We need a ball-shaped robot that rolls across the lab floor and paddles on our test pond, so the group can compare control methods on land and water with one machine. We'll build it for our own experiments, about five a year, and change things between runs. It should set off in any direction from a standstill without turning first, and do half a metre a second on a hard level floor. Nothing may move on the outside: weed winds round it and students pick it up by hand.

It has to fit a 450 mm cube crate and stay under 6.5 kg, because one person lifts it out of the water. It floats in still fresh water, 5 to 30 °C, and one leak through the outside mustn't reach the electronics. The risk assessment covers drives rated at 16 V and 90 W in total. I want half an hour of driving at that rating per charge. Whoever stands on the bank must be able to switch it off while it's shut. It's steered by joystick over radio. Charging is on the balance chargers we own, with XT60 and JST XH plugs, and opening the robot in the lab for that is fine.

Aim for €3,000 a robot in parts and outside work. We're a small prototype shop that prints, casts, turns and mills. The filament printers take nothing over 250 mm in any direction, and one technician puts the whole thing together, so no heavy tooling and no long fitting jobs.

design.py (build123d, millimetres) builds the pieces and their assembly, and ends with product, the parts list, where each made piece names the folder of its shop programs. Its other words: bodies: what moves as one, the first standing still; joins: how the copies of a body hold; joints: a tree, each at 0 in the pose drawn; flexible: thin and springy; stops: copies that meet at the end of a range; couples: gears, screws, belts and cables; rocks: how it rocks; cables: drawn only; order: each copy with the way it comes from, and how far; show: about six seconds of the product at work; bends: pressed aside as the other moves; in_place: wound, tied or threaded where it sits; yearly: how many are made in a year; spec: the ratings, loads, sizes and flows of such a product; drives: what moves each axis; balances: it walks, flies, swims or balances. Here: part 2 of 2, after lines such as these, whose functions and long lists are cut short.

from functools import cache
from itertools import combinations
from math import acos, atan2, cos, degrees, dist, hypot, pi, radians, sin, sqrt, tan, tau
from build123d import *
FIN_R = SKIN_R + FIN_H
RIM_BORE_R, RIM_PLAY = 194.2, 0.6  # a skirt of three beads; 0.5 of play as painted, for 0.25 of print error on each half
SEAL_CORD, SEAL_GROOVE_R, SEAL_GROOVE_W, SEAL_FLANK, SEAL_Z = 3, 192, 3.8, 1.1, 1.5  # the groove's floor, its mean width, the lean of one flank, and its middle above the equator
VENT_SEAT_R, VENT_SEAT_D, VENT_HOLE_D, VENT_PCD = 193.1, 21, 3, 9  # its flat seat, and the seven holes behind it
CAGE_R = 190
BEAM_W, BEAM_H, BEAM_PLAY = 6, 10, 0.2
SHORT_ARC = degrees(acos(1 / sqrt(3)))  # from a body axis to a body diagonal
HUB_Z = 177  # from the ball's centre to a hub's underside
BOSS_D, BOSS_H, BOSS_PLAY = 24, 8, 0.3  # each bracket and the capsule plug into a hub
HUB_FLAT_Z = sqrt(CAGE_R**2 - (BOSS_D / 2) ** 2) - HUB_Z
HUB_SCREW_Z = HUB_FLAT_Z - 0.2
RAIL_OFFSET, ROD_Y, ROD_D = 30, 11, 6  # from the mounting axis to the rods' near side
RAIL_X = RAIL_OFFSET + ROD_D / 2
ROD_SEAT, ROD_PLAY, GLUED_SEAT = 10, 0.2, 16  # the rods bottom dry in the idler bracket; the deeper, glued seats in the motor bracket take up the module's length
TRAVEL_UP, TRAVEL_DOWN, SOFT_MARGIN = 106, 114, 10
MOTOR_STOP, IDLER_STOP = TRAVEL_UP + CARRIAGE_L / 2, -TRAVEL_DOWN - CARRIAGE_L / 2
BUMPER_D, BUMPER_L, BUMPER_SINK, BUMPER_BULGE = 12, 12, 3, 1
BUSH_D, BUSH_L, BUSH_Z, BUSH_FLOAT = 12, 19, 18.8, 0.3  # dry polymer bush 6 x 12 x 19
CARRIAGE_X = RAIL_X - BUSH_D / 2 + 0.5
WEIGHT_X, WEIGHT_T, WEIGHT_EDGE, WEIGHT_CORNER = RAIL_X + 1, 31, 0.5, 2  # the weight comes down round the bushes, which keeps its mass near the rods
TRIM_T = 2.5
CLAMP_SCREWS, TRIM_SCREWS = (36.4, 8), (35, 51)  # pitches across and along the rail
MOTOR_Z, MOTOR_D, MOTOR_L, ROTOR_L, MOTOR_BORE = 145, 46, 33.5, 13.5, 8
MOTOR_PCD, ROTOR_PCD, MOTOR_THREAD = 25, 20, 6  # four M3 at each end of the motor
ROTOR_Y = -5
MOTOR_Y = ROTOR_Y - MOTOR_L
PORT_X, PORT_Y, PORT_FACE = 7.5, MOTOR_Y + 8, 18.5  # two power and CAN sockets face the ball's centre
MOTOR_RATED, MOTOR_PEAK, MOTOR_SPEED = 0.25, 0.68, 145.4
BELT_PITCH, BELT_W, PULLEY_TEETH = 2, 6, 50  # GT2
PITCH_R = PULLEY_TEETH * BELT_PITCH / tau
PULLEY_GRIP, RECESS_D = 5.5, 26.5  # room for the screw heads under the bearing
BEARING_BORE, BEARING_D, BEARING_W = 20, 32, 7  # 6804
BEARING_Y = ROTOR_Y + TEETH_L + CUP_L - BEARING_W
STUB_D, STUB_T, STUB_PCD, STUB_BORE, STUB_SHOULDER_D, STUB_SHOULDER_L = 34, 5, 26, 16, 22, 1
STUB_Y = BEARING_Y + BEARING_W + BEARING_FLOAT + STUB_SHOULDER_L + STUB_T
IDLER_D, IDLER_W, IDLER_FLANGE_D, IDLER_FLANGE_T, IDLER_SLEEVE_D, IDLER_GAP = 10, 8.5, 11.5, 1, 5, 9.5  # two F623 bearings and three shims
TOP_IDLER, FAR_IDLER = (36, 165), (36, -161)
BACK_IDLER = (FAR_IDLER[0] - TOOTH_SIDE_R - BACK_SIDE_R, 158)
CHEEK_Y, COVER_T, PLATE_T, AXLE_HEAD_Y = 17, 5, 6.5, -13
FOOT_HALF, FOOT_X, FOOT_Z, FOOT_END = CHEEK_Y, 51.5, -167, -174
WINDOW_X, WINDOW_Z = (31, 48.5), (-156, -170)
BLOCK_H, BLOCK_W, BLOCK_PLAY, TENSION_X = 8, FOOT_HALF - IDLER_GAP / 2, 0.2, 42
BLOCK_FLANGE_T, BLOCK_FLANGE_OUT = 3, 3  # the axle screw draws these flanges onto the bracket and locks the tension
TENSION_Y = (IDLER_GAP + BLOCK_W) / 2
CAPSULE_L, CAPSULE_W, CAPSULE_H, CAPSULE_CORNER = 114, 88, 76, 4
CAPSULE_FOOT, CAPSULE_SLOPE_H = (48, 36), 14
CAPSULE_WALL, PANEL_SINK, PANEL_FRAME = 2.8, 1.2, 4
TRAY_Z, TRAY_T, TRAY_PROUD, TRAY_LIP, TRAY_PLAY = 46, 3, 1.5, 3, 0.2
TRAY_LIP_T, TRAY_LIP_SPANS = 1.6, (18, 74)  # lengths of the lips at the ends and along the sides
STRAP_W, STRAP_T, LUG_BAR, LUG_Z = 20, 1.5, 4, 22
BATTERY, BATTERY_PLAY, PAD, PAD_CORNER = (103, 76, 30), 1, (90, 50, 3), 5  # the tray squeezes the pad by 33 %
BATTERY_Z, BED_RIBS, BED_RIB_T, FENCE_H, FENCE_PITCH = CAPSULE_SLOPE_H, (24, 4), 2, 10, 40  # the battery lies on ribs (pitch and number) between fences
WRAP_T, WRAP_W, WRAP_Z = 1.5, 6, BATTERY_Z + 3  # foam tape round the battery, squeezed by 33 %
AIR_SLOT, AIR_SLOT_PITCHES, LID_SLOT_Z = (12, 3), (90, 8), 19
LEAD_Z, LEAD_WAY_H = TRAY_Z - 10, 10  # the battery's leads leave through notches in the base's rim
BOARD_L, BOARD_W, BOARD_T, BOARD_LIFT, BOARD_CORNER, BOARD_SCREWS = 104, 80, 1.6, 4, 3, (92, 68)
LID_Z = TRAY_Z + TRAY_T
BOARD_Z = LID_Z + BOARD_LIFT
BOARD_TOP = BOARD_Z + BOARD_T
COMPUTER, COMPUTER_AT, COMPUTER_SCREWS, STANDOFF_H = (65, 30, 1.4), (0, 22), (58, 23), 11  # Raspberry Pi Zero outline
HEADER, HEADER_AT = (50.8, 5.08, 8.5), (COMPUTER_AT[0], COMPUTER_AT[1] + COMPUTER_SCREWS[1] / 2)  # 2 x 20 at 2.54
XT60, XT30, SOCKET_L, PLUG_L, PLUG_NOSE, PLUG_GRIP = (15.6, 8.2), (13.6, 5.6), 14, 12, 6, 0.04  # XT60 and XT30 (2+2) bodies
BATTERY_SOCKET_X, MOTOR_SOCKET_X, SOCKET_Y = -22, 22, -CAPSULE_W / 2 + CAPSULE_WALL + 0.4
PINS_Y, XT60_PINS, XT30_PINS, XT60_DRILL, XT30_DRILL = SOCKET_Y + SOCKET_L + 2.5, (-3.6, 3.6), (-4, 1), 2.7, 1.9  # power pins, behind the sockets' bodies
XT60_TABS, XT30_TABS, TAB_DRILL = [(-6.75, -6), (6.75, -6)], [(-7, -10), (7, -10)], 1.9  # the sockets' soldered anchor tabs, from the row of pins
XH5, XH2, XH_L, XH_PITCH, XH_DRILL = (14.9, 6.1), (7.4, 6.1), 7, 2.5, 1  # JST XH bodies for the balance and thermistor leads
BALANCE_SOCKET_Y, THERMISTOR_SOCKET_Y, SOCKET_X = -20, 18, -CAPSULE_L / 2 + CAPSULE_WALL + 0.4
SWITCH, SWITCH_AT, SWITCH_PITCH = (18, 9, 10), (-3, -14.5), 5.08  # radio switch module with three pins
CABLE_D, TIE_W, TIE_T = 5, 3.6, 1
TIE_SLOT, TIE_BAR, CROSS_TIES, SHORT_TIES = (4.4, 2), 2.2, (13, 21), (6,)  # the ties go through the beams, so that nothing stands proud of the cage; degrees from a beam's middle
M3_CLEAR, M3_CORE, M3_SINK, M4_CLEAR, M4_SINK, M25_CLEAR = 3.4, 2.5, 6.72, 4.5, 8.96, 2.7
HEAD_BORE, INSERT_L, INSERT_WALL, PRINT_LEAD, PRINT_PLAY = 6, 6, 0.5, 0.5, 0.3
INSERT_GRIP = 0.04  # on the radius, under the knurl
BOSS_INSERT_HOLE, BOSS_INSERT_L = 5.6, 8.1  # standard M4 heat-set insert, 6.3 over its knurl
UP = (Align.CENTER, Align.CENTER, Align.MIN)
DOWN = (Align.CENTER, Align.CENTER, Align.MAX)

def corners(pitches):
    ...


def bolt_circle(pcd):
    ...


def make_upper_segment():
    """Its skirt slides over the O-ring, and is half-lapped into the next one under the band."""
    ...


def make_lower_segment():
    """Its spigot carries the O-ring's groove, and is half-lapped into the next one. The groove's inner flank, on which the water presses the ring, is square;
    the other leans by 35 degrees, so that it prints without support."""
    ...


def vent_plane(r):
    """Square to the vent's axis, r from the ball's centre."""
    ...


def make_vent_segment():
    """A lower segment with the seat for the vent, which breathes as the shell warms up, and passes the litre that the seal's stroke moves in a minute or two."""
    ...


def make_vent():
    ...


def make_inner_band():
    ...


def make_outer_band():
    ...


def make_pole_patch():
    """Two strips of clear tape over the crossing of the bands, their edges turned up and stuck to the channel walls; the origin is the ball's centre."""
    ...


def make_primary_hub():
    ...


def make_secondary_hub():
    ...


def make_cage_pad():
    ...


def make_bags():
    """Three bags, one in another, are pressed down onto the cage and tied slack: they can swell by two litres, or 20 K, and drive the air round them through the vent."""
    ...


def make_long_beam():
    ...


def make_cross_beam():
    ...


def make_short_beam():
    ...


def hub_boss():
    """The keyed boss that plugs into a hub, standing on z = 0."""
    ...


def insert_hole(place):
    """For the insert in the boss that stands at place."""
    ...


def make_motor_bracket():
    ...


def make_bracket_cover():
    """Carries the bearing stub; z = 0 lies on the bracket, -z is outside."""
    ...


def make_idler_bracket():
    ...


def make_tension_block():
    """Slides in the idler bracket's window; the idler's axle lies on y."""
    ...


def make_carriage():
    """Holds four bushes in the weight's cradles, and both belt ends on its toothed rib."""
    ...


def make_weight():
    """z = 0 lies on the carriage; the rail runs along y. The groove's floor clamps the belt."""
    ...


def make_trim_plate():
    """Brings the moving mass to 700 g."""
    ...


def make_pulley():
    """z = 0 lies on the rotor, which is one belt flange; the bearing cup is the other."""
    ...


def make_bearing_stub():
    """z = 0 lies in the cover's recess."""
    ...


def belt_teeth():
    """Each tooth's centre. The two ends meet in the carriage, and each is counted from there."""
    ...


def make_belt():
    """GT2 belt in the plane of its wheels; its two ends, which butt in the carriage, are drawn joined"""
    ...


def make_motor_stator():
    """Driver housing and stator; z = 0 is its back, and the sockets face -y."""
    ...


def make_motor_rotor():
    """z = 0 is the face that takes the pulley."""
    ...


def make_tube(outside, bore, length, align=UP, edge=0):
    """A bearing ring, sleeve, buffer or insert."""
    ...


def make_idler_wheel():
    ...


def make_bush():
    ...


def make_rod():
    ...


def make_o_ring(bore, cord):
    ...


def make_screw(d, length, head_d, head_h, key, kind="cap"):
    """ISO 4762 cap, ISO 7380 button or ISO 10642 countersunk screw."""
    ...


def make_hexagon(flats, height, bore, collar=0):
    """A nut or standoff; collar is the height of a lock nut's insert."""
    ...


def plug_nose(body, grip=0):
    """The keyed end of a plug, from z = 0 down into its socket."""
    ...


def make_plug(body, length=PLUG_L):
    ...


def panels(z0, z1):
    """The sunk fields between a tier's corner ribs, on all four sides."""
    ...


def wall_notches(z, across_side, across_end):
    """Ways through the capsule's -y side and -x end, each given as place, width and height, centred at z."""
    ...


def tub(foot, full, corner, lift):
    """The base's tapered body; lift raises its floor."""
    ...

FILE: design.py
def make_capsule_base():
    """Holds the battery. With the strap undone, lid and tray lift off, and the battery comes out through a window of the cage."""
    pocket = (BATTERY[0] + 2 * BATTERY_PLAY, BATTERY[1] + 2 * BATTERY_PLAY)
    with BuildPart(mode=Mode.PRIVATE) as room:
        add(tub(CAPSULE_FOOT, (CAPSULE_L - 2 * CAPSULE_WALL, CAPSULE_W - 2 * CAPSULE_WALL), 2, 2))
        # ribs that bed and fence the battery
        with BuildSketch():
            with GridLocations(BED_RIBS[0], 0, BED_RIBS[1], 1):
                Rectangle(BED_RIB_T, CAPSULE_W)
        extrude(amount=BATTERY_Z, mode=Mode.SUBTRACT)
        with BuildSketch():
            with GridLocations(BED_RIBS[0], 0, BED_RIBS[1], 1):
                Rectangle(BED_RIB_T, CAPSULE_W)
            with GridLocations(0, FENCE_PITCH, 1, 2):
                Rectangle(CAPSULE_L, BED_RIB_T)
            Rectangle(*pocket, mode=Mode.SUBTRACT)
        extrude(amount=BATTERY_Z + FENCE_H, mode=Mode.SUBTRACT)
    with BuildPart() as base:
        add(tub(CAPSULE_FOOT, (CAPSULE_L, CAPSULE_W), CAPSULE_CORNER, 0))
        add(room.part, mode=Mode.SUBTRACT)
        add(panels(CAPSULE_SLOPE_H + PANEL_FRAME, TRAY_Z - 2), mode=Mode.SUBTRACT)
        with Locations(boss := Rot(180, 0, 0)):
            add(hub_boss())
        add(insert_hole(boss), mode=Mode.SUBTRACT)
        # lugs for the strap
        with PolarLocations(CAPSULE_L / 2 + STRAP_T + LUG_BAR / 2, 2), Locations((0, 0, LUG_Z)):
            Cylinder(LUG_BAR / 2, STRAP_W + 2, rotation=(90, 0, 0))
            with Locations((-1, STRAP_W / 2 + 2), (-1, -STRAP_W / 2 - 2)):
                Box(2 * LUG_BAR, 3, 2 * LUG_BAR)
        # air slots under the battery, and notches for its three leads
        with GridLocations(*AIR_SLOT_PITCHES, 2, 5):
            Box(*AIR_SLOT, CAPSULE_SLOPE_H, align=UP, mode=Mode.SUBTRACT)
        deep = 2 * (TRAY_Z - LEAD_Z) + LEAD_WAY_H
        add(wall_notches(TRAY_Z, [(BATTERY_SOCKET_X, XT60[0] - 2, deep)], [(y, XH2[0], deep) for y in (BALANCE_SOCKET_Y, THERMISTOR_SOCKET_Y)]), mode=Mode.SUBTRACT)
    return base.part


def make_capsule_tray():
    """Roofs the battery and carries the board; z = 0 lies on the base."""
    half = (CAPSULE_L / 2 - CAPSULE_WALL - TRAY_PLAY, CAPSULE_W / 2 - CAPSULE_WALL - TRAY_PLAY)
    with BuildPart() as tray:
        with BuildSketch():
            RectangleRounded(CAPSULE_L + 2 * TRAY_PROUD, CAPSULE_W + 2 * TRAY_PROUD, CAPSULE_CORNER + TRAY_PROUD)
            with PolarLocations(CAPSULE_L / 2 + TRAY_PROUD, 2):
                Rectangle(2 * TRAY_PROUD, STRAP_W + 1, mode=Mode.SUBTRACT)
            with GridLocations(24, 30, 4, 2):
                RectangleRounded(18, 24, 3, mode=Mode.SUBTRACT)
        extrude(amount=TRAY_T)
        # lips that centre it in the base and the lid
        with BuildSketch(Plane.XY.offset(-TRAY_LIP)):
            for reach, span, turn in zip(half, TRAY_LIP_SPANS, (0, 90)):
                with PolarLocations(reach - TRAY_LIP_T / 2, 2, turn):
                    Rectangle(TRAY_LIP_T, span)
        extrude(amount=TRAY_T + 2 * TRAY_LIP - 0.5)
        chamfer(tray.edges().group_by(Axis.Z)[0] + tray.edges().group_by(Axis.Z)[-1], 0.3)
        with Locations(*[(x, y, TRAY_T + BOARD_LIFT) for x, y in corners(BOARD_SCREWS)]):
            Cylinder(4, BOARD_LIFT, align=DOWN)
            Hole(1.5 + INSERT_WALL - INSERT_GRIP)
    return tray.part


def make_capsule_lid():
    """z = 0 lies on the tray."""
    tall = CAPSULE_H - LID_Z
    with BuildPart() as lid:
        with BuildSketch():
            RectangleRounded(CAPSULE_L, CAPSULE_W, CAPSULE_CORNER)
        extrude(amount=tall)
        chamfer(lid.edges().group_by(Axis.Z)[-1], 1)
        with BuildSketch():
            RectangleRounded(CAPSULE_L - 2 * CAPSULE_WALL, CAPSULE_W - 2 * CAPSULE_WALL, 2)
        extrude(amount=tall - CAPSULE_WALL, mode=Mode.SUBTRACT)
        add(panels(PANEL_FRAME, tall - PANEL_FRAME), mode=Mode.SUBTRACT)
        # the roof is sunk on both sides of the strap, round a raised finger grip
        with BuildSketch(Plane.XY.offset(tall)):
            Rectangle(CAPSULE_L - 3 * PANEL_FRAME, CAPSULE_W - 3 * PANEL_FRAME)
            Rectangle(CAPSULE_L, STRAP_W, mode=Mode.SUBTRACT)
            with Locations((0, STRAP_W / 2)):
                Trapezoid(30, 18, 70, align=(Align.CENTER, Align.MIN), mode=Mode.SUBTRACT)
                Trapezoid(22, 14, 70, align=(Align.CENTER, Align.MIN))
        extrude(amount=-PANEL_SINK, mode=Mode.SUBTRACT)
        # notches for the four plugs, and air slots above them
        clear = lambda *plugs: [(at, body[0] + 1, 2 * (BOARD_TOP - LID_Z + body[1] + 0.5)) for at, body in plugs]
        add(wall_notches(0, clear((BATTERY_SOCKET_X, XT60), (MOTOR_SOCKET_X, XT30)), clear((BALANCE_SOCKET_Y, XH5), (THERMISTOR_SOCKET_Y, XH2))), mode=Mode.SUBTRACT)
        add(wall_notches(LID_SLOT_Z, [(1.5 * AIR_SLOT[0] * k, *AIR_SLOT) for k in range(-2, 3)], []), mode=Mode.SUBTRACT)
    return lid.part


def make_strap():
    """Hook-and-loop strap; each end goes round a lug and closes on itself."""
    x, t = CAPSULE_L / 2, STRAP_T
    bar, r = x + t + LUG_BAR / 2, LUG_BAR / 2 + t
    with BuildPart() as strap:
        with BuildSketch(Plane.XZ):
            Polygon((0, CAPSULE_H), (x - 1, CAPSULE_H), (x, CAPSULE_H - 1), (x, LUG_Z), (bar + r, LUG_Z), (x + 2 * t, TRAY_Z), (x + 2 * t, CAPSULE_H - 2), (x + t, CAPSULE_H - 2),
                    (x + t, CAPSULE_H - 0.4), (x - 0.4, CAPSULE_H + t), (0, CAPSULE_H + t), align=None)
            with Locations((bar, LUG_Z)):
                Circle(r)
                Circle(LUG_BAR / 2, mode=Mode.SUBTRACT)
            Polygon((x + t, LUG_Z), (bar + r - t, LUG_Z), (bar + r - t - 0.3, LUG_Z + 3), (x + t, TRAY_Z), align=None, mode=Mode.SUBTRACT)
            mirror(about=Plane.YZ)
        extrude(amount=STRAP_W / 2, both=True)
    return strap.part


def make_battery():
    with BuildPart() as pack:
        Box(*BATTERY, align=UP)
        fillet(pack.edges().filter_by(Axis.X), 2)
    return pack.part


def make_battery_wrap():
    with BuildPart() as wrap:
        with BuildSketch():
            RectangleRounded(BATTERY[0] + 2 * WRAP_T, BATTERY[1] + 2 * WRAP_T, WRAP_T)
            Rectangle(*BATTERY[:2], mode=Mode.SUBTRACT)
        extrude(amount=WRAP_W)
    return wrap.part


def make_battery_pad():
    with BuildPart() as pad:
        with BuildSketch():
            RectangleRounded(*PAD[:2], PAD_CORNER)
        extrude(amount=PAD[2])
    return pad.part


def make_carrier_board():
    with BuildPart() as board:
        with BuildSketch():
            RectangleRounded(BOARD_L, BOARD_W, BOARD_CORNER)
            with Locations(*corners(BOARD_SCREWS)):
                Circle(1.6, mode=Mode.SUBTRACT)
            with Locations(COMPUTER_AT), Locations(*corners(COMPUTER_SCREWS)):
                Circle(M25_CLEAR / 2, mode=Mode.SUBTRACT)
            for x, pins, drill, tabs in ((BATTERY_SOCKET_X, XT60_PINS, XT60_DRILL, XT60_TABS), (MOTOR_SOCKET_X, XT30_PINS, XT30_DRILL, XT30_TABS)):
                with Locations((x, PINS_Y)):
                    with Locations(*[(pin, 0) for pin in pins]):
                        Circle(drill / 2, mode=Mode.SUBTRACT)
                    with Locations(*tabs):
                        Circle(TAB_DRILL / 2, mode=Mode.SUBTRACT)
        extrude(amount=BOARD_T)
    return board.part


def make_computer():
    """Raspberry Pi Zero 2 W with its pin header underneath; z = 0 is the underside of its board."""
    with BuildPart() as computer:
        with BuildSketch():
            RectangleRounded(*COMPUTER[:2], 3)
            with Locations(*corners(COMPUTER_SCREWS)):
                Circle(M25_CLEAR / 2, mode=Mode.SUBTRACT)
        extrude(amount=COMPUTER[2])
        with Locations((0, COMPUTER_SCREWS[1] / 2)):
            Box(*HEADER[:2], STANDOFF_H - HEADER[2], align=DOWN)
        # processor, radio, card slot, video and USB sockets
        for x, y, size in ((-5, 0, (15, 15, 1.2)), (13, 0, (12, 12, 1.6)), (-25, 1.5, (11, 12, 1.4)), (-20, -11.5, (11, 7.5, 3.3)), (9, -12.5, (7.5, 5.5, 2.6)), (21.5, -12.5, (7.5, 5.5, 2.6))):
            with Locations((x, y, COMPUTER[2])):
                Box(*size, align=UP)
    return computer.part


def make_header_socket():
    with BuildPart() as socket:
        Box(*HEADER, align=UP)
    return socket.part


def make_socket(body, length=SOCKET_L):
    """An XT or XH socket that lies on the board; z = 0 is its mouth."""
    with BuildPart() as socket:
        Box(*body, length, align=DOWN)
        add(plug_nose(body), mode=Mode.SUBTRACT)
    return socket.part


def make_main_switch():
    with BuildPart() as module:
        Box(*SWITCH, align=UP)
        fillet(module.edges().filter_by(Axis.Z), 1)
    return module.part


def make_cable_tie():
    """Through a beam and round the cable under it; the origin is on the beam's inner edge, +y outward."""
    r = BEAM_W / 2
    with BuildPart() as tie:
        with BuildSketch():
            for grow, mode in ((TIE_T, Mode.ADD), (0, Mode.SUBTRACT)):
                with Locations((0, -r)):
                    Circle(r + grow, mode=mode)
                    Rectangle(2 * (r + grow), TIE_BAR + r + grow, align=(Align.CENTER, Align.MIN), mode=mode)
        extrude(amount=TIE_W / 2, both=True)
        with Locations((r + TIE_T, 0)):
            Box(4, 5, TIE_W + 2, align=(Align.MIN, Align.CENTER, Align.CENTER))
    return tie.part


# ---------------------------------------------------------------- places

def facing(origin, z_dir, x_dir=None):
    return Plane(origin, x_dir=x_dir, z_dir=z_dir).location


def point(place, *xyz):
    return [round(v, 3) for v in (place * Pos(*xyz)).position]


def way(place, *xyz):
    return [round(v, 6) for v in ((place * Pos(*xyz)).position - place.position).normalized()]


def spanning(a, b):
    """A beam's place between two hub directions."""
    return CAGE * facing((0, 0, 0), a.cross(b), (a + b).cross(a.cross(b)))


def on_board(x, y, body, out):
    """The mouth of a socket that lies on the board and looks out through the lid's wall."""
    return CAPSULE * facing((x, y, BOARD_TOP + body[1] / 2), out, Z.cross(out))


SHELL = Pos(0, 0, FIN_R) * Rot(SHORT_ARC, 0, 0) * Rot(0, 0, -45)
CAGE = SHELL * Rot(0, 180, 0)
X, Y, Z = Vector(1, 0, 0), Vector(0, 1, 0), Vector(0, 0, 1)
MODULES = {"x": CAGE * facing((0, 0, 0), -X, Z), "y": CAGE * facing((0, 0, 0), -Y, -X), "z": CAGE * facing((0, 0, 0), Z, -Y)}
POLES = [-X, X, -Y, Y, Z, -Z]  # each module's motor end, then its idler end
DIAGONALS = [Vector(i, j, k).normalized() for k in (-1, 1) for j in (1, -1) for i in (1, -1)]  # the first carries the capsule
NECK = Vector(-5, 2, 8).normalized()  # the middle of a window
PRIMARY_PLACES = [m * Rot(flip, 0, 0) * Pos(0, 0, HUB_Z) for m in MODULES.values() for flip in (0, 180)]
SECONDARY_PLACES = [CAGE * facing(d * HUB_Z, d, (Z - d * d.Z) * d.Z) for d in DIAGONALS]
LONG_SPANS = [(i, j) for i, j in combinations(range(6), 2) if POLES[i].dot(POLES[j]) == 0]
CROSS_SPANS = [(i, j) for i, j in combinations(range(8), 2) if DIAGONALS[i].dot(DIAGONALS[j]) > 0]
SHORT_SPANS = [(i, j) for i in range(8) for j in range(6) if DIAGONALS[i].dot(POLES[j]) > 0]
LONG_PLACES = [spanning(POLES[i], POLES[j]) for i, j in LONG_SPANS]
CROSS_PLACES = [spanning(DIAGONALS[i], DIAGONALS[j]) for i, j in CROSS_SPANS]
SHORT_PLACES = [spanning(DIAGONALS[i], POLES[j]) for i, j in SHORT_SPANS]
UPPER_PLACES = [SHELL * Rot(0, 0, 90 * k) for k in range(4)]
LOWER_PLACES = [SHELL * Rot(180, 0, 0) * Rot(0, 0, 90 * k) for k in range(4)]
CAPSULE = CAGE * facing(DIAGONALS[0] * HUB_Z, -DIAGONALS[0], X - Y)
BOSS_ENDS = [place * Pos(0, 0, BOSS_H) for place in PRIMARY_PLACES + SECONDARY_PLACES[:1]]
BATTERY_SOCKET, MOTOR_SOCKET = on_board(BATTERY_SOCKET_X, SOCKET_Y, XT60, -Y), on_board(MOTOR_SOCKET_X, SOCKET_Y, XT30, -Y)
BALANCE_SOCKET, THERMISTOR_SOCKET = on_board(SOCKET_X, BALANCE_SOCKET_Y, XH5, -X), on_board(SOCKET_X, THERMISTOR_SOCKET_Y, XH2, -X)
VENT = LOWER_PLACES[3] * vent_plane(VENT_SEAT_R).location
STANDOFFS = [CAPSULE * Pos(COMPUTER_AT) * Pos(x, y, BOARD_TOP) for x, y in corners(COMPUTER_SCREWS)]
PORTS = [m * facing((x, PORT_Y, MOTOR_Z - PORT_FACE), -Z, -X) for m in MODULES.values() for x in (-PORT_X, PORT_X)]  # in and out
BEAM_PLACES = {f"{kind} beam-{n}": place for kind, places in (("Cross", CROSS_PLACES), ("Short", SHORT_PLACES)) for n, place in enumerate(places, 1)}
# Each tie's beam, its degrees from the beam's middle, and the sense in which the cable runs: two for the feed, then two for each link between motors
TIED = [(f"Cross beam-{CROSS_SPANS.index((0, 2)) + 1}", CROSS_TIES[0], -1), (f"Short beam-{SHORT_SPANS.index((2, 2)) + 1}", -SHORT_TIES[0], -1),
        *[(f"Cross beam-{CROSS_SPANS.index(span) + 1}", turn, 1) for span in ((3, 7), (5, 7)) for turn in CROSS_TIES[::-1]]]
TIES = [BEAM_PLACES[name] * Rot(0, 0, turn) * facing((0, CAGE_R - BEAM_H, 0), X * sense, -Z * sense) for name, turn, sense in TIED]


def on_y(xz, y, sense=1, turn=0):
    """A place in a module whose z looks along +y (or -y), at the side outline's point xz."""
    return facing((xz[0], y, xz[1]), Y * sense, X) * Rot(0, 0, turn)


def on_x(x, y=0, z=0, sense=1):
    return facing((x, y, z), X * sense, Y)


def in_modules(*places):
    return [m * place for m in MODULES.values() for place in places]


MOTOR_AXIS, IDLERS = (0, MOTOR_Z), (BACK_IDLER, TOP_IDLER, FAR_IDLER)
PULLEY_TURN = next(-degrees(atan2(t.Y - MOTOR_Z, t.X)) for t in belt_teeth() if t.X < -PITCH_R / 2) % (360 / PULLEY_TEETH)
BLOCK_Y = FOOT_HALF + BLOCK_FLANGE_T

if __name__ == "__main__":
    upper, lower, primary_hub, secondary_hub = make_upper_segment(), make_lower_segment(), make_primary_hub(), make_secondary_hub()
    long_beam, cross_beam, short_beam, patch = make_long_beam(), make_cross_beam(), make_short_beam(), make_pole_patch()
    motor_bracket, cover, idler_bracket, block = make_motor_bracket(), make_bracket_cover(), make_idler_bracket(), make_tension_block()
    carriage, weight, trim_plate, pulley, stub = make_carriage(), make_weight(), make_trim_plate(), make_pulley(), make_bearing_stub()
    stator, rotor, belt, rod, bush, bumper = make_motor_stator(), make_motor_rotor(), make_belt(), make_rod(), make_bush(), make_tube(BUMPER_D, ROD_D - 0.2, BUMPER_L)
    idler_wheel, idler_sleeve, cage_pad = make_idler_wheel(), make_tube(IDLER_SLEEVE_D, 3, IDLER_GAP, Align.CENTER), make_cage_pad()
    outer_ring, inner_ring = make_tube(BEARING_D, 24.2, BEARING_W, edge=0.3), make_tube(23.8, BEARING_BORE, BEARING_W, edge=0.3)
    cap = {length: make_screw(3, length, 5.5, 3, 2.5) for length in (6, 8, 10, 16, 40, 45)}
    clamp_screw, button_screw = make_screw(3, 12, M3_SINK, 1.86, 2, "countersunk"), make_screw(3, 8, 5.7, 1.65, 2, "button")
    hub_screw, small_screw = make_screw(4, 12, M4_SINK, 2.48, 2.5, "countersunk"), make_screw(2.5, 5, 4.5, 2.5, 2)
    insert_m3, insert_m4 = make_tube(3 + 2 * INSERT_WALL, 3, INSERT_L, DOWN), make_tube(BOSS_INSERT_HOLE + 2 * INSERT_GRIP, 4, BOSS_INSERT_L, DOWN)
    lock_nut, jam_nut, standoff, plug, tie = make_hexagon(5.5, 2.4, 3, 1.6), make_hexagon(5.5, 1.5, 3), make_hexagon(5, STANDOFF_H, 2.5), make_plug(XT30), make_cable_tie()
    rotor_face, stub_seat = on_y(MOTOR_AXIS, ROTOR_Y, 1, PULLEY_TURN), on_y(MOTOR_AXIS, STUB_Y, -1)
    blocks = [Pos(FAR_IDLER[0], 0, FAR_IDLER[1]) * Rot(flip, 0, 0) * Pos(0, TENSION_Y) for flip in (0, 180)]

    assembly = Compound(children=[
        *[p * lower for p in LOWER_PLACES[:3]],  # Lower segment
        LOWER_PLACES[3] * make_vent_segment(),  # Vent segment-1
        *[p * upper for p in UPPER_PLACES],  # Upper segment
        VENT * make_vent(),  # Vent-1
        SHELL * Pos(0, 0, SEAL_Z) * make_o_ring(SEAL_GROOVE_R + RIM_BORE_R - SEAL_CORD, SEAL_CORD),  # Rim seal-1
        SHELL * Rot(90, 0, 0) * make_inner_band(),  # Inner band-1
        SHELL * Rot(0, 0, 90) * Rot(90, 0, 0) * make_outer_band(),  # Outer band-1
        *[p * patch for p in (LOWER_PLACES[0], UPPER_PLACES[0])],  # Pole patch
        *[p * primary_hub for p in PRIMARY_PLACES],  # Primary hub
        *[p * secondary_hub for p in SECONDARY_PLACES],  # Secondary hub
        *[p * Pos(0, 0, HUB_FLAT_Z) * cage_pad for p in SECONDARY_PLACES],  # Cage pad
        CAGE * make_bags(),  # Bags-1
        *[p * long_beam for p in LONG_PLACES],  # Long beam
        *[p * cross_beam for p in CROSS_PLACES],  # Cross beam
        *[p * short_beam for p in SHORT_PLACES],  # Short beam
        *[p * insert_m4 for p in BOSS_ENDS],  # Boss insert
        *[p * Pos(0, 0, HUB_SCREW_Z - BOSS_H) * hub_screw for p in BOSS_ENDS],  # Hub screw
        *[p * motor_bracket for p in MODULES.values()],  # Motor bracket
        *[p * cover for p in in_modules(on_y((0, 0), CHEEK_Y, -1))],  # Bracket cover
        *[p * idler_bracket for p in MODULES.values()],  # Idler bracket
        *[p * block for p in in_modules(*blocks)],  # Tension block
        *[p * insert_m3 for p in in_modules(*[Pos(TENSION_X, y, FAR_IDLER[1] + BLOCK_H / 2) for y in (TENSION_Y, -TENSION_Y)])],  # Tension insert
        *[p * cap[16] for p in in_modules(*[facing((TENSION_X, y, FOOT_END), -Z) for y in (TENSION_Y, -TENSION_Y)])],  # Tension screw
        *[p * jam_nut for p in in_modules(*[Pos(TENSION_X, y, WINDOW_Z[1]) for y in (TENSION_Y, -TENSION_Y)])],  # Jam nut
        *[p * rod for p in in_modules(*[Pos(RAIL_X, y, IDLER_STOP - ROD_SEAT) for y in (ROD_Y, -ROD_Y)])],  # Guide rod
        *[p * bumper for p in in_modules(*[Pos(RAIL_X, y, z) for z in (MOTOR_STOP + BUMPER_SINK - BUMPER_L, IDLER_STOP - BUMPER_SINK) for y in (ROD_Y, -ROD_Y)])],  # Bumper ring
        *[p * carriage for p in MODULES.values()],  # Carriage
        *[p * bush for p in in_modules(*[Pos(RAIL_X, y, z) for y, z in corners((2 * ROD_Y, 2 * BUSH_Z))])],  # Linear bush
        *[p * weight for p in in_modules(on_x(WEIGHT_X))],  # Weight
        *[p * clamp_screw for p in in_modules(*[on_x(CARRIAGE_X, y, z, -1) for y, z in corners(CLAMP_SCREWS)])],  # Clamp screw
        *[p * trim_plate for p in in_modules(on_x(WEIGHT_X + WEIGHT_T))],  # Trim plate
        *[p * button_screw for p in in_modules(*[on_x(WEIGHT_X + WEIGHT_T + TRIM_T, y, z) for y, z in corners(TRIM_SCREWS)])],  # Trim screw
        *[p * stator for p in in_modules(on_y(MOTOR_AXIS, MOTOR_Y, 1, 180))],  # Motor stator
        *[p * rotor for p in in_modules(rotor_face)],  # Motor rotor
        *[p * cap[8] for p in in_modules(*[on_y(MOTOR_AXIS, MOTOR_Y - PLATE_T / 2, -1) * Pos(xy) for xy in bolt_circle(MOTOR_PCD)])],  # Motor screw
        *[p * pulley for p in in_modules(rotor_face)],  # Pulley
        *[p * cap[10] for p in in_modules(*[rotor_face * Pos(x, y, PULLEY_GRIP) for x, y in bolt_circle(ROTOR_PCD)])],  # Pulley screw
        *[p * outer_ring for p in in_modules(on_y(MOTOR_AXIS, BEARING_Y))],  # Bearing outer ring
        *[p * inner_ring for p in in_modules(on_y(MOTOR_AXIS, BEARING_Y))],  # Bearing inner ring
        *[p * stub for p in in_modules(stub_seat)],  # Bearing stub
        *[p * button_screw for p in in_modules(*[on_y(MOTOR_AXIS, CHEEK_Y + COVER_T) * Pos(xy) for xy in bolt_circle(STUB_PCD)])],  # Stub screw
        *[p * idler_wheel for p in in_modules(*[on_y(xz, 0) for xz in IDLERS])],  # Idler wheel
        *[p * idler_sleeve for p in in_modules(*[on_y(xz, 0) for xz in IDLERS])],  # Idler sleeve
        *[p * cap[40] for p in in_modules(*[on_y(xz, AXLE_HEAD_Y, -1) for xz in IDLERS[:2]])],  # Cover screw
        *[p * cap[45] for p in in_modules(on_y(FAR_IDLER, -BLOCK_Y, -1))],  # Idler screw
        *[p * lock_nut for p in in_modules(*[on_y(xz, y) for xz, y in zip(IDLERS, (CHEEK_Y + COVER_T, CHEEK_Y + COVER_T, BLOCK_Y))])],  # Lock nut
        *[p * belt for p in in_modules(on_y((0, 0), 0, -1))],  # Belt
        CAPSULE * make_capsule_base(),  # Capsule base-1
        CAPSULE * Pos(0, 0, TRAY_Z) * make_capsule_tray(),  # Capsule tray-1
        CAPSULE * Pos(0, 0, LID_Z) * make_capsule_lid(),  # Capsule lid-1
        CAPSULE * make_strap(),  # Capsule strap-1
        CAPSULE * Pos(0, 0, BATTERY_Z) * make_battery(),  # Battery-1
        CAPSULE * Pos(0, 0, BATTERY_Z + BATTERY[2]) * make_battery_pad(),  # Battery pad-1
        CAPSULE * Pos(0, 0, WRAP_Z) * make_battery_wrap(),  # Battery wrap-1
        *[CAPSULE * Pos(x, y, BOARD_Z) * insert_m3 for x, y in corners(BOARD_SCREWS)],  # Capsule insert
        *[CAPSULE * Pos(x, y, BOARD_TOP) * cap[6] for x, y in corners(BOARD_SCREWS)],  # Board screw
        CAPSULE * Pos(0, 0, BOARD_Z) * make_carrier_board(),  # Carrier board-1
        CAPSULE * Pos(*HEADER_AT, BOARD_TOP) * make_header_socket(),  # Header socket-1
        CAPSULE * Pos(*COMPUTER_AT, BOARD_TOP + STANDOFF_H) * make_computer(),  # Computer-1
        *[p * standoff for p in STANDOFFS],  # Standoff
        *[p * end * small_screw for end in (facing((0, 0, -BOARD_T), -Z), Pos(0, 0, STANDOFF_H + COMPUTER[2])) for p in STANDOFFS],  # Standoff screw
        BATTERY_SOCKET * make_socket(XT60),  # Battery socket-1
        BATTERY_SOCKET * make_plug(XT60),  # Battery plug-1
        BALANCE_SOCKET * make_socket(XH5, XH_L),  # Balance socket-1
        BALANCE_SOCKET * make_plug(XH5, XH_L),  # Balance plug-1
        THERMISTOR_SOCKET * make_socket(XH2, XH_L),  # Thermistor socket-1
        THERMISTOR_SOCKET * make_plug(XH2, XH_L),  # Thermistor plug-1
        MOTOR_SOCKET * make_socket(XT30),  # Motor socket-1
        *[p * plug for p in [MOTOR_SOCKET, *PORTS[:5]]],  # Motor plug
        PORTS[5] * make_plug(XT30, PLUG_L - 3),  # Terminator-1
        CAPSULE * Pos(*SWITCH_AT, BOARD_TOP) * make_main_switch(),  # Main switch-1
        *[p * tie for p in TIES],  # Cable tie
    ])

# ---------------------------------------------------------------- product

def copies(piece, each, group=0):
    """The names of one module's, or one set's, copies."""
    return [f"{piece}-{group * each + k + 1}" for k in range(each)]


def made(piece, material, finish):
    return {piece: {"folder": piece.lower().replace(" ", "_"), "material": material, "finish": finish}}


def tapped(d, pitch, places, z0, z1):
    return [{"male": False, "d": d, "pitch": pitch, "from": [x, y, z0], "to": [x, y, z1]} for x, y in places]


def put(names, place=None, direction=None, travel=20):
    step = {"put": [names] if isinstance(names, str) else list(names)}
    return step | {"from": way(place, *direction), "travel": travel} if place else step


def module_steps(n, axis, m):
    """The stub screws are drawn tight once the cover is on, and the jam nuts and the idler screw once the belt is taut.
    The rods' glue sets with the module on a flat gauge that holds the shoulders of its bosses 354 apart. The idler end is dry: the belt draws it home, and it pulls off for service."""
    one = lambda piece: f"{piece}-{n + 1}"
    many = lambda piece, each: copies(piece, each, n)
    wheels, sleeves, nuts, rings = many("Idler wheel", 3), many("Idler sleeve", 3), many("Lock nut", 3), many("Bumper ring", 4)
    blocks, inserts, hubs, boss_inserts, hub_screws = many("Tension block", 2), many("Tension insert", 2), many("Primary hub", 2), many("Boss insert", 2), many("Hub screw", 2)
    return [
        {"group": f"drive {axis}", "steps": [
            put([one("Motor stator"), one("Motor rotor")]), put(one("Pulley"), m, Y), put(many("Pulley screw", 4), m, Y, 25),
            put([one("Bearing outer ring"), one("Bearing inner ring")], m, Y)]},
        {"group": f"cover {axis}", "steps": [put(one("Bracket cover")), put(one("Bearing stub"), m, -Y), put(many("Stub screw", 4), m, Y)]},
        {"group": f"carriage {axis}", "steps": [put(one("Carriage")), put(many("Linear bush", 4), m, X)]},
        *[{"group": f"block {axis}{k + 1}", "steps": [put(blocks[k]), put(inserts[k], m, Z, 10)]} for k in range(2)],
        {"group": f"idler end {axis}", "steps": [
            put(one("Idler bracket")), put(boss_inserts[1], m, -Z, 10), put(f"@block {axis}1", m, Y), put(f"@block {axis}2", m, -Y),
            *[put(nut, m, side) for nut, side in zip(many("Jam nut", 2), (Y, -Y))], put(many("Tension screw", 2), m, -Z), put([wheels[2], sleeves[2]], m, X, 25), put(one("Idler screw"), m, -Y, 50), put(nuts[2], m, Y, 12)]},
        {"group": f"module {axis}", "steps": [
            put(one("Motor bracket")), put(boss_inserts[0], m, Z, 10), put(f"@drive {axis}", m, Y, 60), put(many("Motor screw", 4), m, -Y),
            put([wheels[0], sleeves[0]], m, X, 30), put([wheels[1], sleeves[1]], m, X), put(f"@cover {axis}", m, Y), put(many("Cover screw", 2), m, -Y, 75), put(nuts[:2], m, Y, 12),
            put(many("Guide rod", 2), m, -Z), put(rings[:2], m, -Z, 300), put(f"@carriage {axis}", m, -Z, 190), put(rings[2:], m, -Z, 25),
            put(f"@idler end {axis}", m, -Z), {"put": [one("Belt")], "in_place": "threaded"},
            put(one("Weight"), m, X), put(many("Clamp screw", 4), m, -X), put(one("Trim plate"), m, X), put(many("Trim screw", 4), m, X),
            put(hubs[0], m, Z), put(hub_screws[0], m, Z), put(hubs[1], m, -Z), put(hub_screws[1], m, -Z)]}]


def star_steps(n):
    """A secondary hub with its three short beams; the first also carries the capsule."""
    beams = [put(f"Short beam-{k + 1}", SHORT_PLACES[k], Y, 16) for k in range(3 * n, 3 * n + 3)]
    capsule = [put("@capsule", CAPSULE, Z), put("Hub screw-7", CAPSULE, -Z)] if n == 0 else []
    return {"group": f"star {n + 1}", "steps": [put(f"Secondary hub-{n + 1}"), *beams, *capsule, put(f"Cage pad-{n + 1}", SECONDARY_PLACES[n], Z)]}


def half_steps(name, segments, places):
    """The segments are glued in pairs and the pairs to each other, so that every lap slides in square to its seam. Their ends are first sanded until all four close round a gauge disc
    in the rim's bore, and they are strapped to it while the glue sets: the disc gives the half its size and roundness."""
    pair = {"group": f"{name} pair", "steps": [put(segments[2]), put(segments[3], places[3], Y)]}
    return [pair, {"group": f"{name} half", "steps": [put(segments[0]), put(segments[1], places[1], Y), put(f"@{name} pair", places[2], Y)]}]


def long_beams(numbers):
    return [put(f"Long beam-{n}", LONG_PLACES[n - 1], Y) for n in numbers]


def stop_point(place, xyz, direction):
    return ["shell", point(place, *xyz), way(place, *direction)]


def plug_end(place, sense):
    return stop_point(place, (0, 0, PLUG_L), Z * sense)


def battery_lead(socket, x, d, finish, inward, plug_l):
    """From the battery, which lies so far inward of the socket's mouth, out through the base's notch and round into its plug."""
    drop = (CAPSULE.inverse() * socket).position.Z - LEAD_Z
    through = [((x, -drop, -inward), Z), ((x, -drop, plug_l), Z), ((x, -drop / 2, plug_l + drop / 2), Y), ((x, 0, plug_l), -Z)]
    return {"d": d, "finish": finish, "through": [stop_point(socket, *p) for p in through]}


def motor_link(m, out, ties, into):
    """From a motor out to a cross beam, where it is tied, and in to the next motor, wide of the weights' lanes."""
    leave, arrive = [((26, -48, 88), (7, -6, -1)), ((88, -80, 96), (9, -1, 3))], [((104, 2, 92), (-5, 2, -8)), ((88, 7, 56), -Z)]
    between = [*[stop_point(m, *p) for p in leave], *[stop_point(tie, CABLE_UNDER, Z) for tie in ties], *[stop_point(m, *p) for p in arrive]]
    return {"d": CABLE_D, "finish": "black rubber", "through": [plug_end(out, 1), *between, plug_end(into, -1)]}


def leaning(rock, lead=400):
    """The controller: a target that lies ahead of the ball is projected onto each rail, and clipped to the software limits. The far lead sends every weight that can help to its limit.
    If the ball hasn't left its three fins after 1.2 s, the target swings back for 0.6 s and returns 40 degrees to one side or the other, which rocks it out.
    On land the target is drawn in above 0.8 m/s."""
    target = Vector(lead, 0, 0).rotate(Axis.Y, -rock)
    return {f"slider {a}": round(max(SOFT_MARGIN - TRAVEL_UP, min(TRAVEL_DOWN - SOFT_MARGIN, target.dot(Vector(way(m, *-Z)))))) for a, m in MODULES.items()}


NYLON, DARK, LIGHT, MILKY = "PA12", "#2e2e2c plastic", "#b9b7ac plastic", "#eae8e0 plastic"
MOTOR = "brushless gimbal motor 46 x 33.5 with driver, encoder and CAN, 16 V, 1.88 A rated, 5.2 A peak, 0.68 N m peak"
IDLER = "belt idler 3 x 10 x 8.5, two flanged F623ZZ ball bearings with shims"
LOWER, UPPER = [*copies("Lower segment", 3), "Vent segment-1"], copies("Upper segment", 4)
LEADS = ("Battery", "Motor", "Balance", "Thermistor")
SOLDERED = ["Header socket-1", "Main switch-1", *[f"{lead} socket-1" for lead in LEADS]]
NUMBERED = list(enumerate(MODULES.items(), 1))
FIRST_BEAMS = [LONG_SPANS.index(span) + 1 for span in ((0, 4), (1, 4), (1, 5))]  # between modules X and Z, with a way left in for Y
LEAD_D, LEAD_X, BALANCE_LEAD_D, THERMISTOR_LEAD_D, CABLE_UNDER = 3.2, 3.6, 3.5, 2, (0, CABLE_D / 2 - BEAM_W, 0)
NEWTONS_PER_NM = 1000 / PITCH_R

product = {
    "name": "Spherical amphibious rolling robot",
    "yearly": 5,
    "pieces": {
        **made("Lower segment", "PLA", "white plastic"), **made("Vent segment", "PLA", "white plastic"), **made("Upper segment", "PLA", "white plastic"),  # sealed inside and on the gland with epoxy paint
        **made("Inner band", "silicone", MILKY), **made("Outer band", "silicone", MILKY),  # Shore A 10
        **made("Primary hub", NYLON, DARK), **made("Secondary hub", NYLON, DARK),
        **made("Long beam", "PETG", LIGHT), **made("Cross beam", "PETG", LIGHT), **made("Short beam", "PETG", LIGHT),
        **made("Motor bracket", NYLON, DARK), **made("Bracket cover", NYLON, DARK), **made("Idler bracket", NYLON, DARK),
        **made("Tension block", NYLON, DARK), **made("Carriage", NYLON, LIGHT),
        **made("Weight", "brass C360", "nickel"), **made("Trim plate", "stainless steel 304", "stainless steel"),
        **made("Pulley", "aluminium 6061-T6", "aluminium"), **made("Bearing stub", "aluminium 6061-T6", "aluminium"),
        **made("Capsule base", NYLON, LIGHT), **made("Capsule tray", NYLON, LIGHT), **made("Capsule lid", NYLON, LIGHT),
        **made("Cage pad", "foam", "black foam"),  # self-adhesive EPDM sponge, 80 kPa at 25 %
        **made("Battery pad", "foam", "black foam"), **made("Carrier board", "FR4", "green plastic"),
        "Rim seal": {"bought": "ORING 380x3", "material": "silicone", "finish": MILKY},  # Shore A 40, greased and stretched into its groove; drawn round, not squeezed
        "Vent": {"bought": "self-adhesive vent 19 x 12.7, PTFE membrane on a polyester carrier, IP67, 4 l/min at 70 mbar", "material": "PET", "finish": "black plastic", "grams": 0.1},
        "Bags": {"bought": "three polyethylene bags 610 x 760, 0.02 thick", "material": "LDPE", "finish": "clear", "grams": 51, "flexible": True},
        "Pole patch": {"bought": "clear polyester tape 25 wide, two strips", "material": "PET", "finish": "clear", "grams": 0.3, "flexible": True},
        "Guide rod": {"bought": "pultruded carbon-fibre rod 6 x 305", "material": "carbon fibre", "finish": "black plastic", "grams": 13},
        "Linear bush": {"bought": "dry polymer linear bearing 6 x 12 x 19", "material": "acetal (POM)", "finish": "#8f9a84 plastic", "grams": 2.3},
        "Bumper ring": {"bought": "cellular polyurethane buffer 12 x 6 x 12, 550 kg/m3, to 75 % of its length", "material": "foam", "finish": "#d8c68e foam", "grams": 0.6},
        "Motor stator": {"bought": MOTOR, "material": "aluminium", "finish": "aluminium", "grams": 80, "threads": tapped(3, 0.5, bolt_circle(MOTOR_PCD), 0, MOTOR_THREAD)},
        "Motor rotor": {"bought": MOTOR, "material": "aluminium", "finish": "aluminium", "grams": 45, "threads": tapped(3, 0.5, bolt_circle(ROTOR_PCD), 0, -MOTOR_THREAD)},
        "Belt": {"bought": "GT2 timing belt 6 wide, glass cords, open length", "material": "rubber CR", "finish": "black rubber", "grams": 7},
        "Bearing outer ring": {"bought": "BEARING 6804"}, "Bearing inner ring": {"bought": "BEARING 6804"},
        "Idler wheel": {"bought": IDLER, "material": "steel", "finish": "steel", "grams": 2.6},
        "Idler sleeve": {"bought": IDLER, "material": "steel", "finish": "steel", "grams": 0.9},
        "Boss insert": {"bought": "heat-set insert M4, 8.1 long, for a 5.6 hole", "material": "brass", "finish": "brass", "grams": 1.1, "threads": tapped(4, 0.7, [(0, 0)], 0, -BOSS_INSERT_L)},
        "Tension insert": {"bought": "INSERT M3x6"}, "Capsule insert": {"bought": "INSERT M3x6"},
        "Hub screw": {"bought": "ISO10642 M4x12"}, "Tension screw": {"bought": "ISO4762 M3x16"}, "Clamp screw": {"bought": "ISO10642 M3x12"},
        "Trim screw": {"bought": "ISO7380 M3x8"}, "Motor screw": {"bought": "ISO4762 M3x8"}, "Pulley screw": {"bought": "ISO4762 M3x10"},
        "Stub screw": {"bought": "ISO7380 M3x8"}, "Cover screw": {"bought": "ISO4762 M3x40"}, "Idler screw": {"bought": "ISO4762 M3x45"},
        "Lock nut": {"bought": "ISO10511 M3"}, "Jam nut": {"bought": "ISO4035 M3"}, "Board screw": {"bought": "ISO4762 M3x6"}, "Standoff screw": {"bought": "ISO4762 M2.5x5"},
        "Standoff": {"bought": "hexagon standoff M2.5 x 11, tapped through", "material": "brass", "finish": "brass", "grams": 1.5, "threads": tapped(2.5, 0.45, [(0, 0)], STANDOFF_H, 0)},
        "Capsule strap": {"bought": "hook-and-loop strap 20 wide", "material": "fabric", "finish": "#c4c1b4 fabric", "grams": 6, "flexible": True},
        "Battery": {"bought": "lithium polymer battery 4S 14.8 V 5800 mAh 20 C, with protection board, thermistor and balance lead", "finish": "#8d949a plastic", "grams": 535},
        "Battery wrap": {"bought": "self-adhesive foam tape 6 x 1.5", "material": "foam", "finish": "black foam", "grams": 0.4},
        "Computer": {"bought": "Raspberry Pi Zero 2 W with Wi-Fi and Bluetooth radio, 5 V 2 W", "finish": "green plastic", "grams": 14},
        "Header socket": {"bought": "pin socket 2 x 20, pitch 2.54", "finish": "black plastic", "grams": 3},
        "Battery socket": {"bought": "XT60PW-M board socket 30 A", "finish": "yellow plastic", "grams": 4},
        "Battery plug": {"bought": "XT60 plug 30 A", "finish": "yellow plastic", "grams": 4},
        "Balance socket": {"bought": "JST XH 5-way board socket", "finish": "white plastic", "grams": 0.6},
        "Balance plug": {"bought": "JST XH 5-way plug", "finish": "white plastic", "grams": 0.5},
        "Thermistor socket": {"bought": "JST XH 2-way board socket", "finish": "white plastic", "grams": 0.3},
        "Thermistor plug": {"bought": "JST XH 2-way plug", "finish": "white plastic", "grams": 0.2},
        "Motor socket": {"bought": "XT30PW (2+2) board socket for power and CAN, 15 A, 30 A peak", "finish": "black plastic", "grams": 2},
        "Motor plug": {"bought": "XT30 (2+2) plug for power and CAN, 15 A, 30 A peak", "finish": "black plastic", "grams": 2},
        "Terminator": {"bought": "XT30 (2+2) end plug with 120 ohm CAN terminator", "finish": "black plastic", "grams": 2},
        "Main switch": {"bought": "radio remote switch module 433 MHz, 5 to 24 V 3 A, polling receiver of 0.1 mA, latching transistor output that starts off, worked by its key fob", "finish": "black plastic", "grams": 3},
        "Cable tie": {"bought": "cable tie 3.6 wide", "material": "PA6", "finish": "black plastic", "grams": 0.4, "flexible": True},
    },
    "bodies": {
        "shell": ["Lower segment-1"],
        **{f"weight {a}": [f"Carriage-{n}", f"Weight-{n}", f"Trim plate-{n}", *[c for piece in ("Linear bush", "Clamp screw", "Trim screw") for c in copies(piece, 4, n - 1)]] for n, (a, m) in NUMBERED},
        **{f"rotor {a}": [f"Motor rotor-{n}", f"Pulley-{n}", f"Bearing outer ring-{n}", *copies("Pulley screw", 4, n - 1)] for n, (a, m) in NUMBERED},
        **{f"idler {a}{k}": [wheel] for n, (a, m) in NUMBERED for k, wheel in enumerate(copies("Idler wheel", 3, n - 1), 1)},
    },
    "joins": [
        # Every screw without a lock nut or jam nut goes in with threadlocker, and each bearing with retaining compound; these are not listed as joins
        *[[half[k - 1], half[k], "glue"] for half in (LOWER, UPPER) for k in range(4)],
        *[[f"Pole patch-{n}", segment, "glue"] for n, half in enumerate((LOWER, UPPER), 1) for segment in half],
        ["Vent-1", "Vent segment-1", "glue"], *[[pad, hub, "glue"] for pad, hub in zip(copies("Cage pad", 8), copies("Secondary hub", 8))],
        # The bumper rings are only stretched onto the rods
        *[[ring, rod, "press"] for n in range(3) for ring, rod in zip(copies("Bumper ring", 4, n), 2 * copies("Guide rod", 2, n))],
        *[[f"Long beam-{n}", f"Primary hub-{k + 1}", "snap"] for n, span in enumerate(LONG_SPANS, 1) for k in span],
        *[[f"Cross beam-{n}", f"Secondary hub-{k + 1}", "snap"] for n, span in enumerate(CROSS_SPANS, 1) for k in span],
        *[[f"Short beam-{n}", f"{kind} hub-{k + 1}", "snap"] for n, span in enumerate(SHORT_SPANS, 1) for kind, k in zip(("Secondary", "Primary"), span)],
        *[[rod, f"Motor bracket-{n}", "glue"] for n, _ in NUMBERED for rod in copies("Guide rod", 2, n - 1)],
        *[[insert, f"{end} bracket-{n}", "press"] for n, _ in NUMBERED for insert, end in zip(copies("Boss insert", 2, n - 1), ("Motor", "Idler"))],
        *[[insert, block, "press"] for insert, block in zip(copies("Tension insert", 6), copies("Tension block", 6))],
        ["Boss insert-7", "Capsule base-1", "press"], *[[insert, "Capsule tray-1", "press"] for insert in copies("Capsule insert", 4)],
        *[[f"Bearing outer ring-{n}", f"Pulley-{n}", "press"] for n, _ in NUMBERED],
        *[[socket, "Carrier board-1", "solder"] for socket in SOLDERED],
        # The plugs hold by their sprung contacts and pull out by hand
        *[[f"{lead} plug-1", f"{lead} socket-1", "press"] for lead in LEADS], ["Terminator-1", "Motor stator-3", "press"],
        *[[f"Motor plug-{k + 2}", f"Motor stator-{k // 2 + 1}", "press"] for k in range(5)],
        # Pad and wrap are self-adhesive, and the strap closes on itself with hook and loop
        ["Battery pad-1", "Battery-1", "glue"], ["Battery wrap-1", "Battery-1", "glue"], ["Capsule strap-1", "Capsule base-1", "tie"],
        *[[f"Cable tie-{n}", name, "tie"] for n, (name, _, _) in enumerate(TIED, 1)],
    ],
    "joints": [
        *[{"name": f"slider {a}", "type": "slide", "on": "shell", "moves": f"weight {a}", "at": point(m, RAIL_X, 0, 0), "axis": way(m, *-Z), "range": [-TRAVEL_UP, TRAVEL_DOWN]} for n, (a, m) in NUMBERED],
        *[{"name": f"motor {a}", "type": "hinge", "on": "shell", "moves": f"rotor {a}", "at": point(m, 0, 0, MOTOR_Z), "axis": way(m, *Y)} for n, (a, m) in NUMBERED],
        *[{"name": f"idler {a}{k}", "type": "hinge", "on": "shell", "moves": f"idler {a}{k}", "at": point(m, x, 0, z), "axis": way(m, *Y)} for n, (a, m) in NUMBERED for k, (x, z) in enumerate(IDLERS, 1)],
    ],
    "stops": [{"joint": f"slider {a}", "at": end, "between": [f"{piece}-{n}", f"{bracket} bracket-{n}"]} for n, (a, m) in NUMBERED for end, piece, bracket in ((-TRAVEL_UP, "Carriage", "Motor"), (TRAVEL_DOWN, "Weight", "Idler"))],
    "bends": [[ring, f"{piece}-{n}"] for n, _ in NUMBERED for ring in copies("Bumper ring", 4, n - 1) for piece in ("Carriage", "Weight")],
    "couples": [
        *[{"follows": f"motor {a}", "drive": f"slider {a}", "ratio": 360 / (PULLEY_TEETH * BELT_PITCH), "between": [f"Pulley-{n}", f"Carriage-{n}"], "belt": f"Belt-{n}"} for n, (a, m) in NUMBERED],
        *[{"follows": f"idler {a}{k}", "drive": f"motor {a}", "between": [wheel, f"Pulley-{n}"], "belt": f"Belt-{n}", "crossed": k == 1} for n, (a, m) in NUMBERED for k, wheel in enumerate(copies("Idler wheel", 3, n - 1), 1)],
    ],
    "drives": [{"joint": f"slider {a}", "by": [f"Motor stator-{n}", f"Motor rotor-{n}"], "rated": round(MOTOR_RATED * NEWTONS_PER_NM, 1), "peak": round(MOTOR_PEAK * NEWTONS_PER_NM, 1),
                "speed": round(MOTOR_SPEED * PITCH_R), "brake": False} for n, (a, m) in NUMBERED],
    "balances": True,  # it swims, and on land only its weights hold it still
    # It rolls freely about any level axis
    "rocks": {"axis": [0, 1, 0], "centre": [0, 0, FIN_R], "range": [-360, 360]},
    # Battery rail: 4S pack, 14.8 V (16.8 V full), 17 A peak, through its two 14 AWG leads, the XT60 and a 20 A fuse on the carrier board. Its balance and thermistor leads go to the board's gauge.
    #   It is charged with the shell open, on a balance charger at its XT60 and XH plugs, which a hand reaches through the cage; or it is taken out. No lead passes the shell or the bags.
    # Switched rail: 0.6 A, behind a 2 A fuse, the low-voltage disconnect and the main switch, which a key fob works through the shut shell and which stops everything.
    #   The computer shuts down when a cell falls to 3.55 V or the pack reaches 55 C, and trips the disconnect, which resets the main switch. By itself the disconnect opens at 13.6 V,
    #   and closes again at 14.7 V. Switched off, the robot draws 0.2 mA, and 0.06 mA once disconnected.
    # Motor rail: the battery rail behind the board's high-side transistor, 3 x 1.88 A rated, 15.6 A peak. A watchdog holds it on only while the control loop sends its heartbeat:
    #   the stop button, a hung program (0.5 s) or the main switch cuts all three drives. There are no brakes: the weights then sink onto their buffers.
    #   A lost radio link leaves the rail on and centres the weights.
    # Keep-alive feed: 0.2 A at most from the switched rail into the motor cable. It runs the three drivers' logic and encoders (1.5 W) through every stop, and is too weak to lift a weight.
    #   The drivers let go by themselves after 0.1 s without a command, before the rail is cut. So the turns stay counted, and the drives come back disabled, where they are.
    #   They home only after switching on and at the operator's command, one at a time, at 1.5 A and 30 mm/s, each against the buffers at the lower end of its rail, where its weight lies.
    # 5 V rail: step-down converter on the switched rail, 0.7 A of its 3, for the computer.
    # 3.3 V rail: regulator, 0.1 A, for the CAN chips, the watchdog, the gauge and the inertial sensor.
    # Motors Y, X and Z in this order, each with its own driver and encoder: one cable of two thin-wall 16 AWG cores and a twisted CAN pair, with 120 ohm on the board and in the end plug.
    "cables": [
        {"d": CABLE_D, "finish": "black rubber", "through": [
            plug_end(MOTOR_SOCKET, 1), stop_point(CAGE, (66, 19, -135), (5, -5, -6)), stop_point(TIES[0], CABLE_UNDER, Z), stop_point(CAGE, tuple(DIAGONALS[2] * (HUB_Z - 4)), (-1, -2, 1)),
            stop_point(TIES[1], CABLE_UNDER, Z), stop_point(CAGE, (56, -140, -10), (0, 6, 8)), stop_point(CAGE, (32, -90, 29), (-1, 0, 0.1)), plug_end(PORTS[2], -1)]},
        motor_link(MODULES["y"], PORTS[3], TIES[2:4], PORTS[0]),
        motor_link(MODULES["x"], PORTS[1], TIES[4:], PORTS[4]),
        *[battery_lead(BATTERY_SOCKET, x, LEAD_D, finish, -SOCKET_Y - BATTERY[1] / 2, PLUG_L) for x, finish in ((-LEAD_X, "red rubber"), (LEAD_X, "black rubber"))],
        *[battery_lead(socket, 0, d, "white rubber", -SOCKET_X - BATTERY[0] / 2, XH_L) for socket, d in ((BALANCE_SOCKET, BALANCE_LEAD_D), (THERMISTOR_SOCKET, THERMISTOR_LEAD_D))],
    ],
    "order": [
        *[step for n, (a, m) in NUMBERED for step in module_steps(n - 1, a, m)],
        {"group": "electronics", "steps": [
            put("Carrier board-1"), put(SOLDERED, CAPSULE, Z), put(copies("Standoff", 4), CAPSULE, Z),
            put(copies("Standoff screw", 4), CAPSULE, -Z), put("Computer-1", CAPSULE, Z), put(copies("Standoff screw", 4, 1), CAPSULE, Z)]},
        {"group": "battery", "steps": [put("Battery-1"), {"put": ["Battery wrap-1"], "in_place": "wound"}, put("Battery pad-1", CAPSULE, Z)]},
        {"group": "tray", "steps": [put("Capsule tray-1"), put(copies("Capsule insert", 4), CAPSULE, Z), put("@electronics", CAPSULE, Z), put(copies("Board screw", 4), CAPSULE, Z)]},
        {"group": "capsule", "steps": [
            put("Capsule base-1"), put("Boss insert-7", CAPSULE, -Z), put("@battery", CAPSULE, Z, 35), put("@tray", CAPSULE, Z), put("Capsule lid-1", CAPSULE, Z, 35),
            {"put": ["Capsule strap-1"], "in_place": "threaded"}, put(["Battery plug-1", "Motor plug-1"], CAPSULE, -Y, 12), put(["Balance plug-1", "Thermistor plug-1"], CAPSULE, -X, 12)]},
        *[star_steps(n) for n in range(8)],
        *half_steps("lower", LOWER, LOWER_PLACES), *half_steps("upper", UPPER, UPPER_PLACES),
        {"group": "sealed half", "steps": [put("@lower half"), put("Vent-1", VENT, Z), put("Rim seal-1", SHELL, Z, 10)]},
        # Module Z stands in a vise. One arm holds each further module by a hub while the other snaps in the long beams that tie it to the rest.
        put("@module z"), put("@module x", CAGE, Y, 100), *long_beams(FIRST_BEAMS),
        put("@module y", CAGE, -X - Z, 100), *long_beams(n for n in range(1, len(LONG_SPANS) + 1) if n not in FIRST_BEAMS),
        *[put(plug, port, Z, 20) for plug, port in zip([*copies("Motor plug", 6)[1:], "Terminator-1"], PORTS)],
        *[put(f"@star {n}", place, Z, 100) for n, place in enumerate(SECONDARY_PLACES, 1)],
        *[put(f"Cross beam-{n}", place, Y) for n, place in enumerate(CROSS_PLACES, 1)],
        {"put": copies("Cable tie", len(TIES)), "in_place": "tied"},
        {"put": ["Bags-1"], "in_place": "tied"}, put("@sealed half", SHELL, -Z, 210), put("@upper half", SHELL, Z, 210),
        # Each band is looped four times round its channel, with the crossovers at the lower pole
        {"put": ["Inner band-1"], "in_place": "wound"}, {"put": ["Outer band-1"], "in_place": "wound"}, put("Pole patch-1", SHELL, -Z), put("Pole patch-2", SHELL, Z),
    ],
    "show": [
        {"move": leaning(0), "seconds": 0.7},
        *[{"move": {"rock": rock, **leaning(rock)}, "seconds": 0.6, "steady": True} for rock in range(45, 360, 45)],
        {"move": {"rock": 360, **{f"slider {a}": 0 for a in MODULES}}, "seconds": 1.1},
    ],
    "spec": {"size": [2 * FIN_R] * 3, "grams": 5000, "volts": 16, "watts": 90},
}
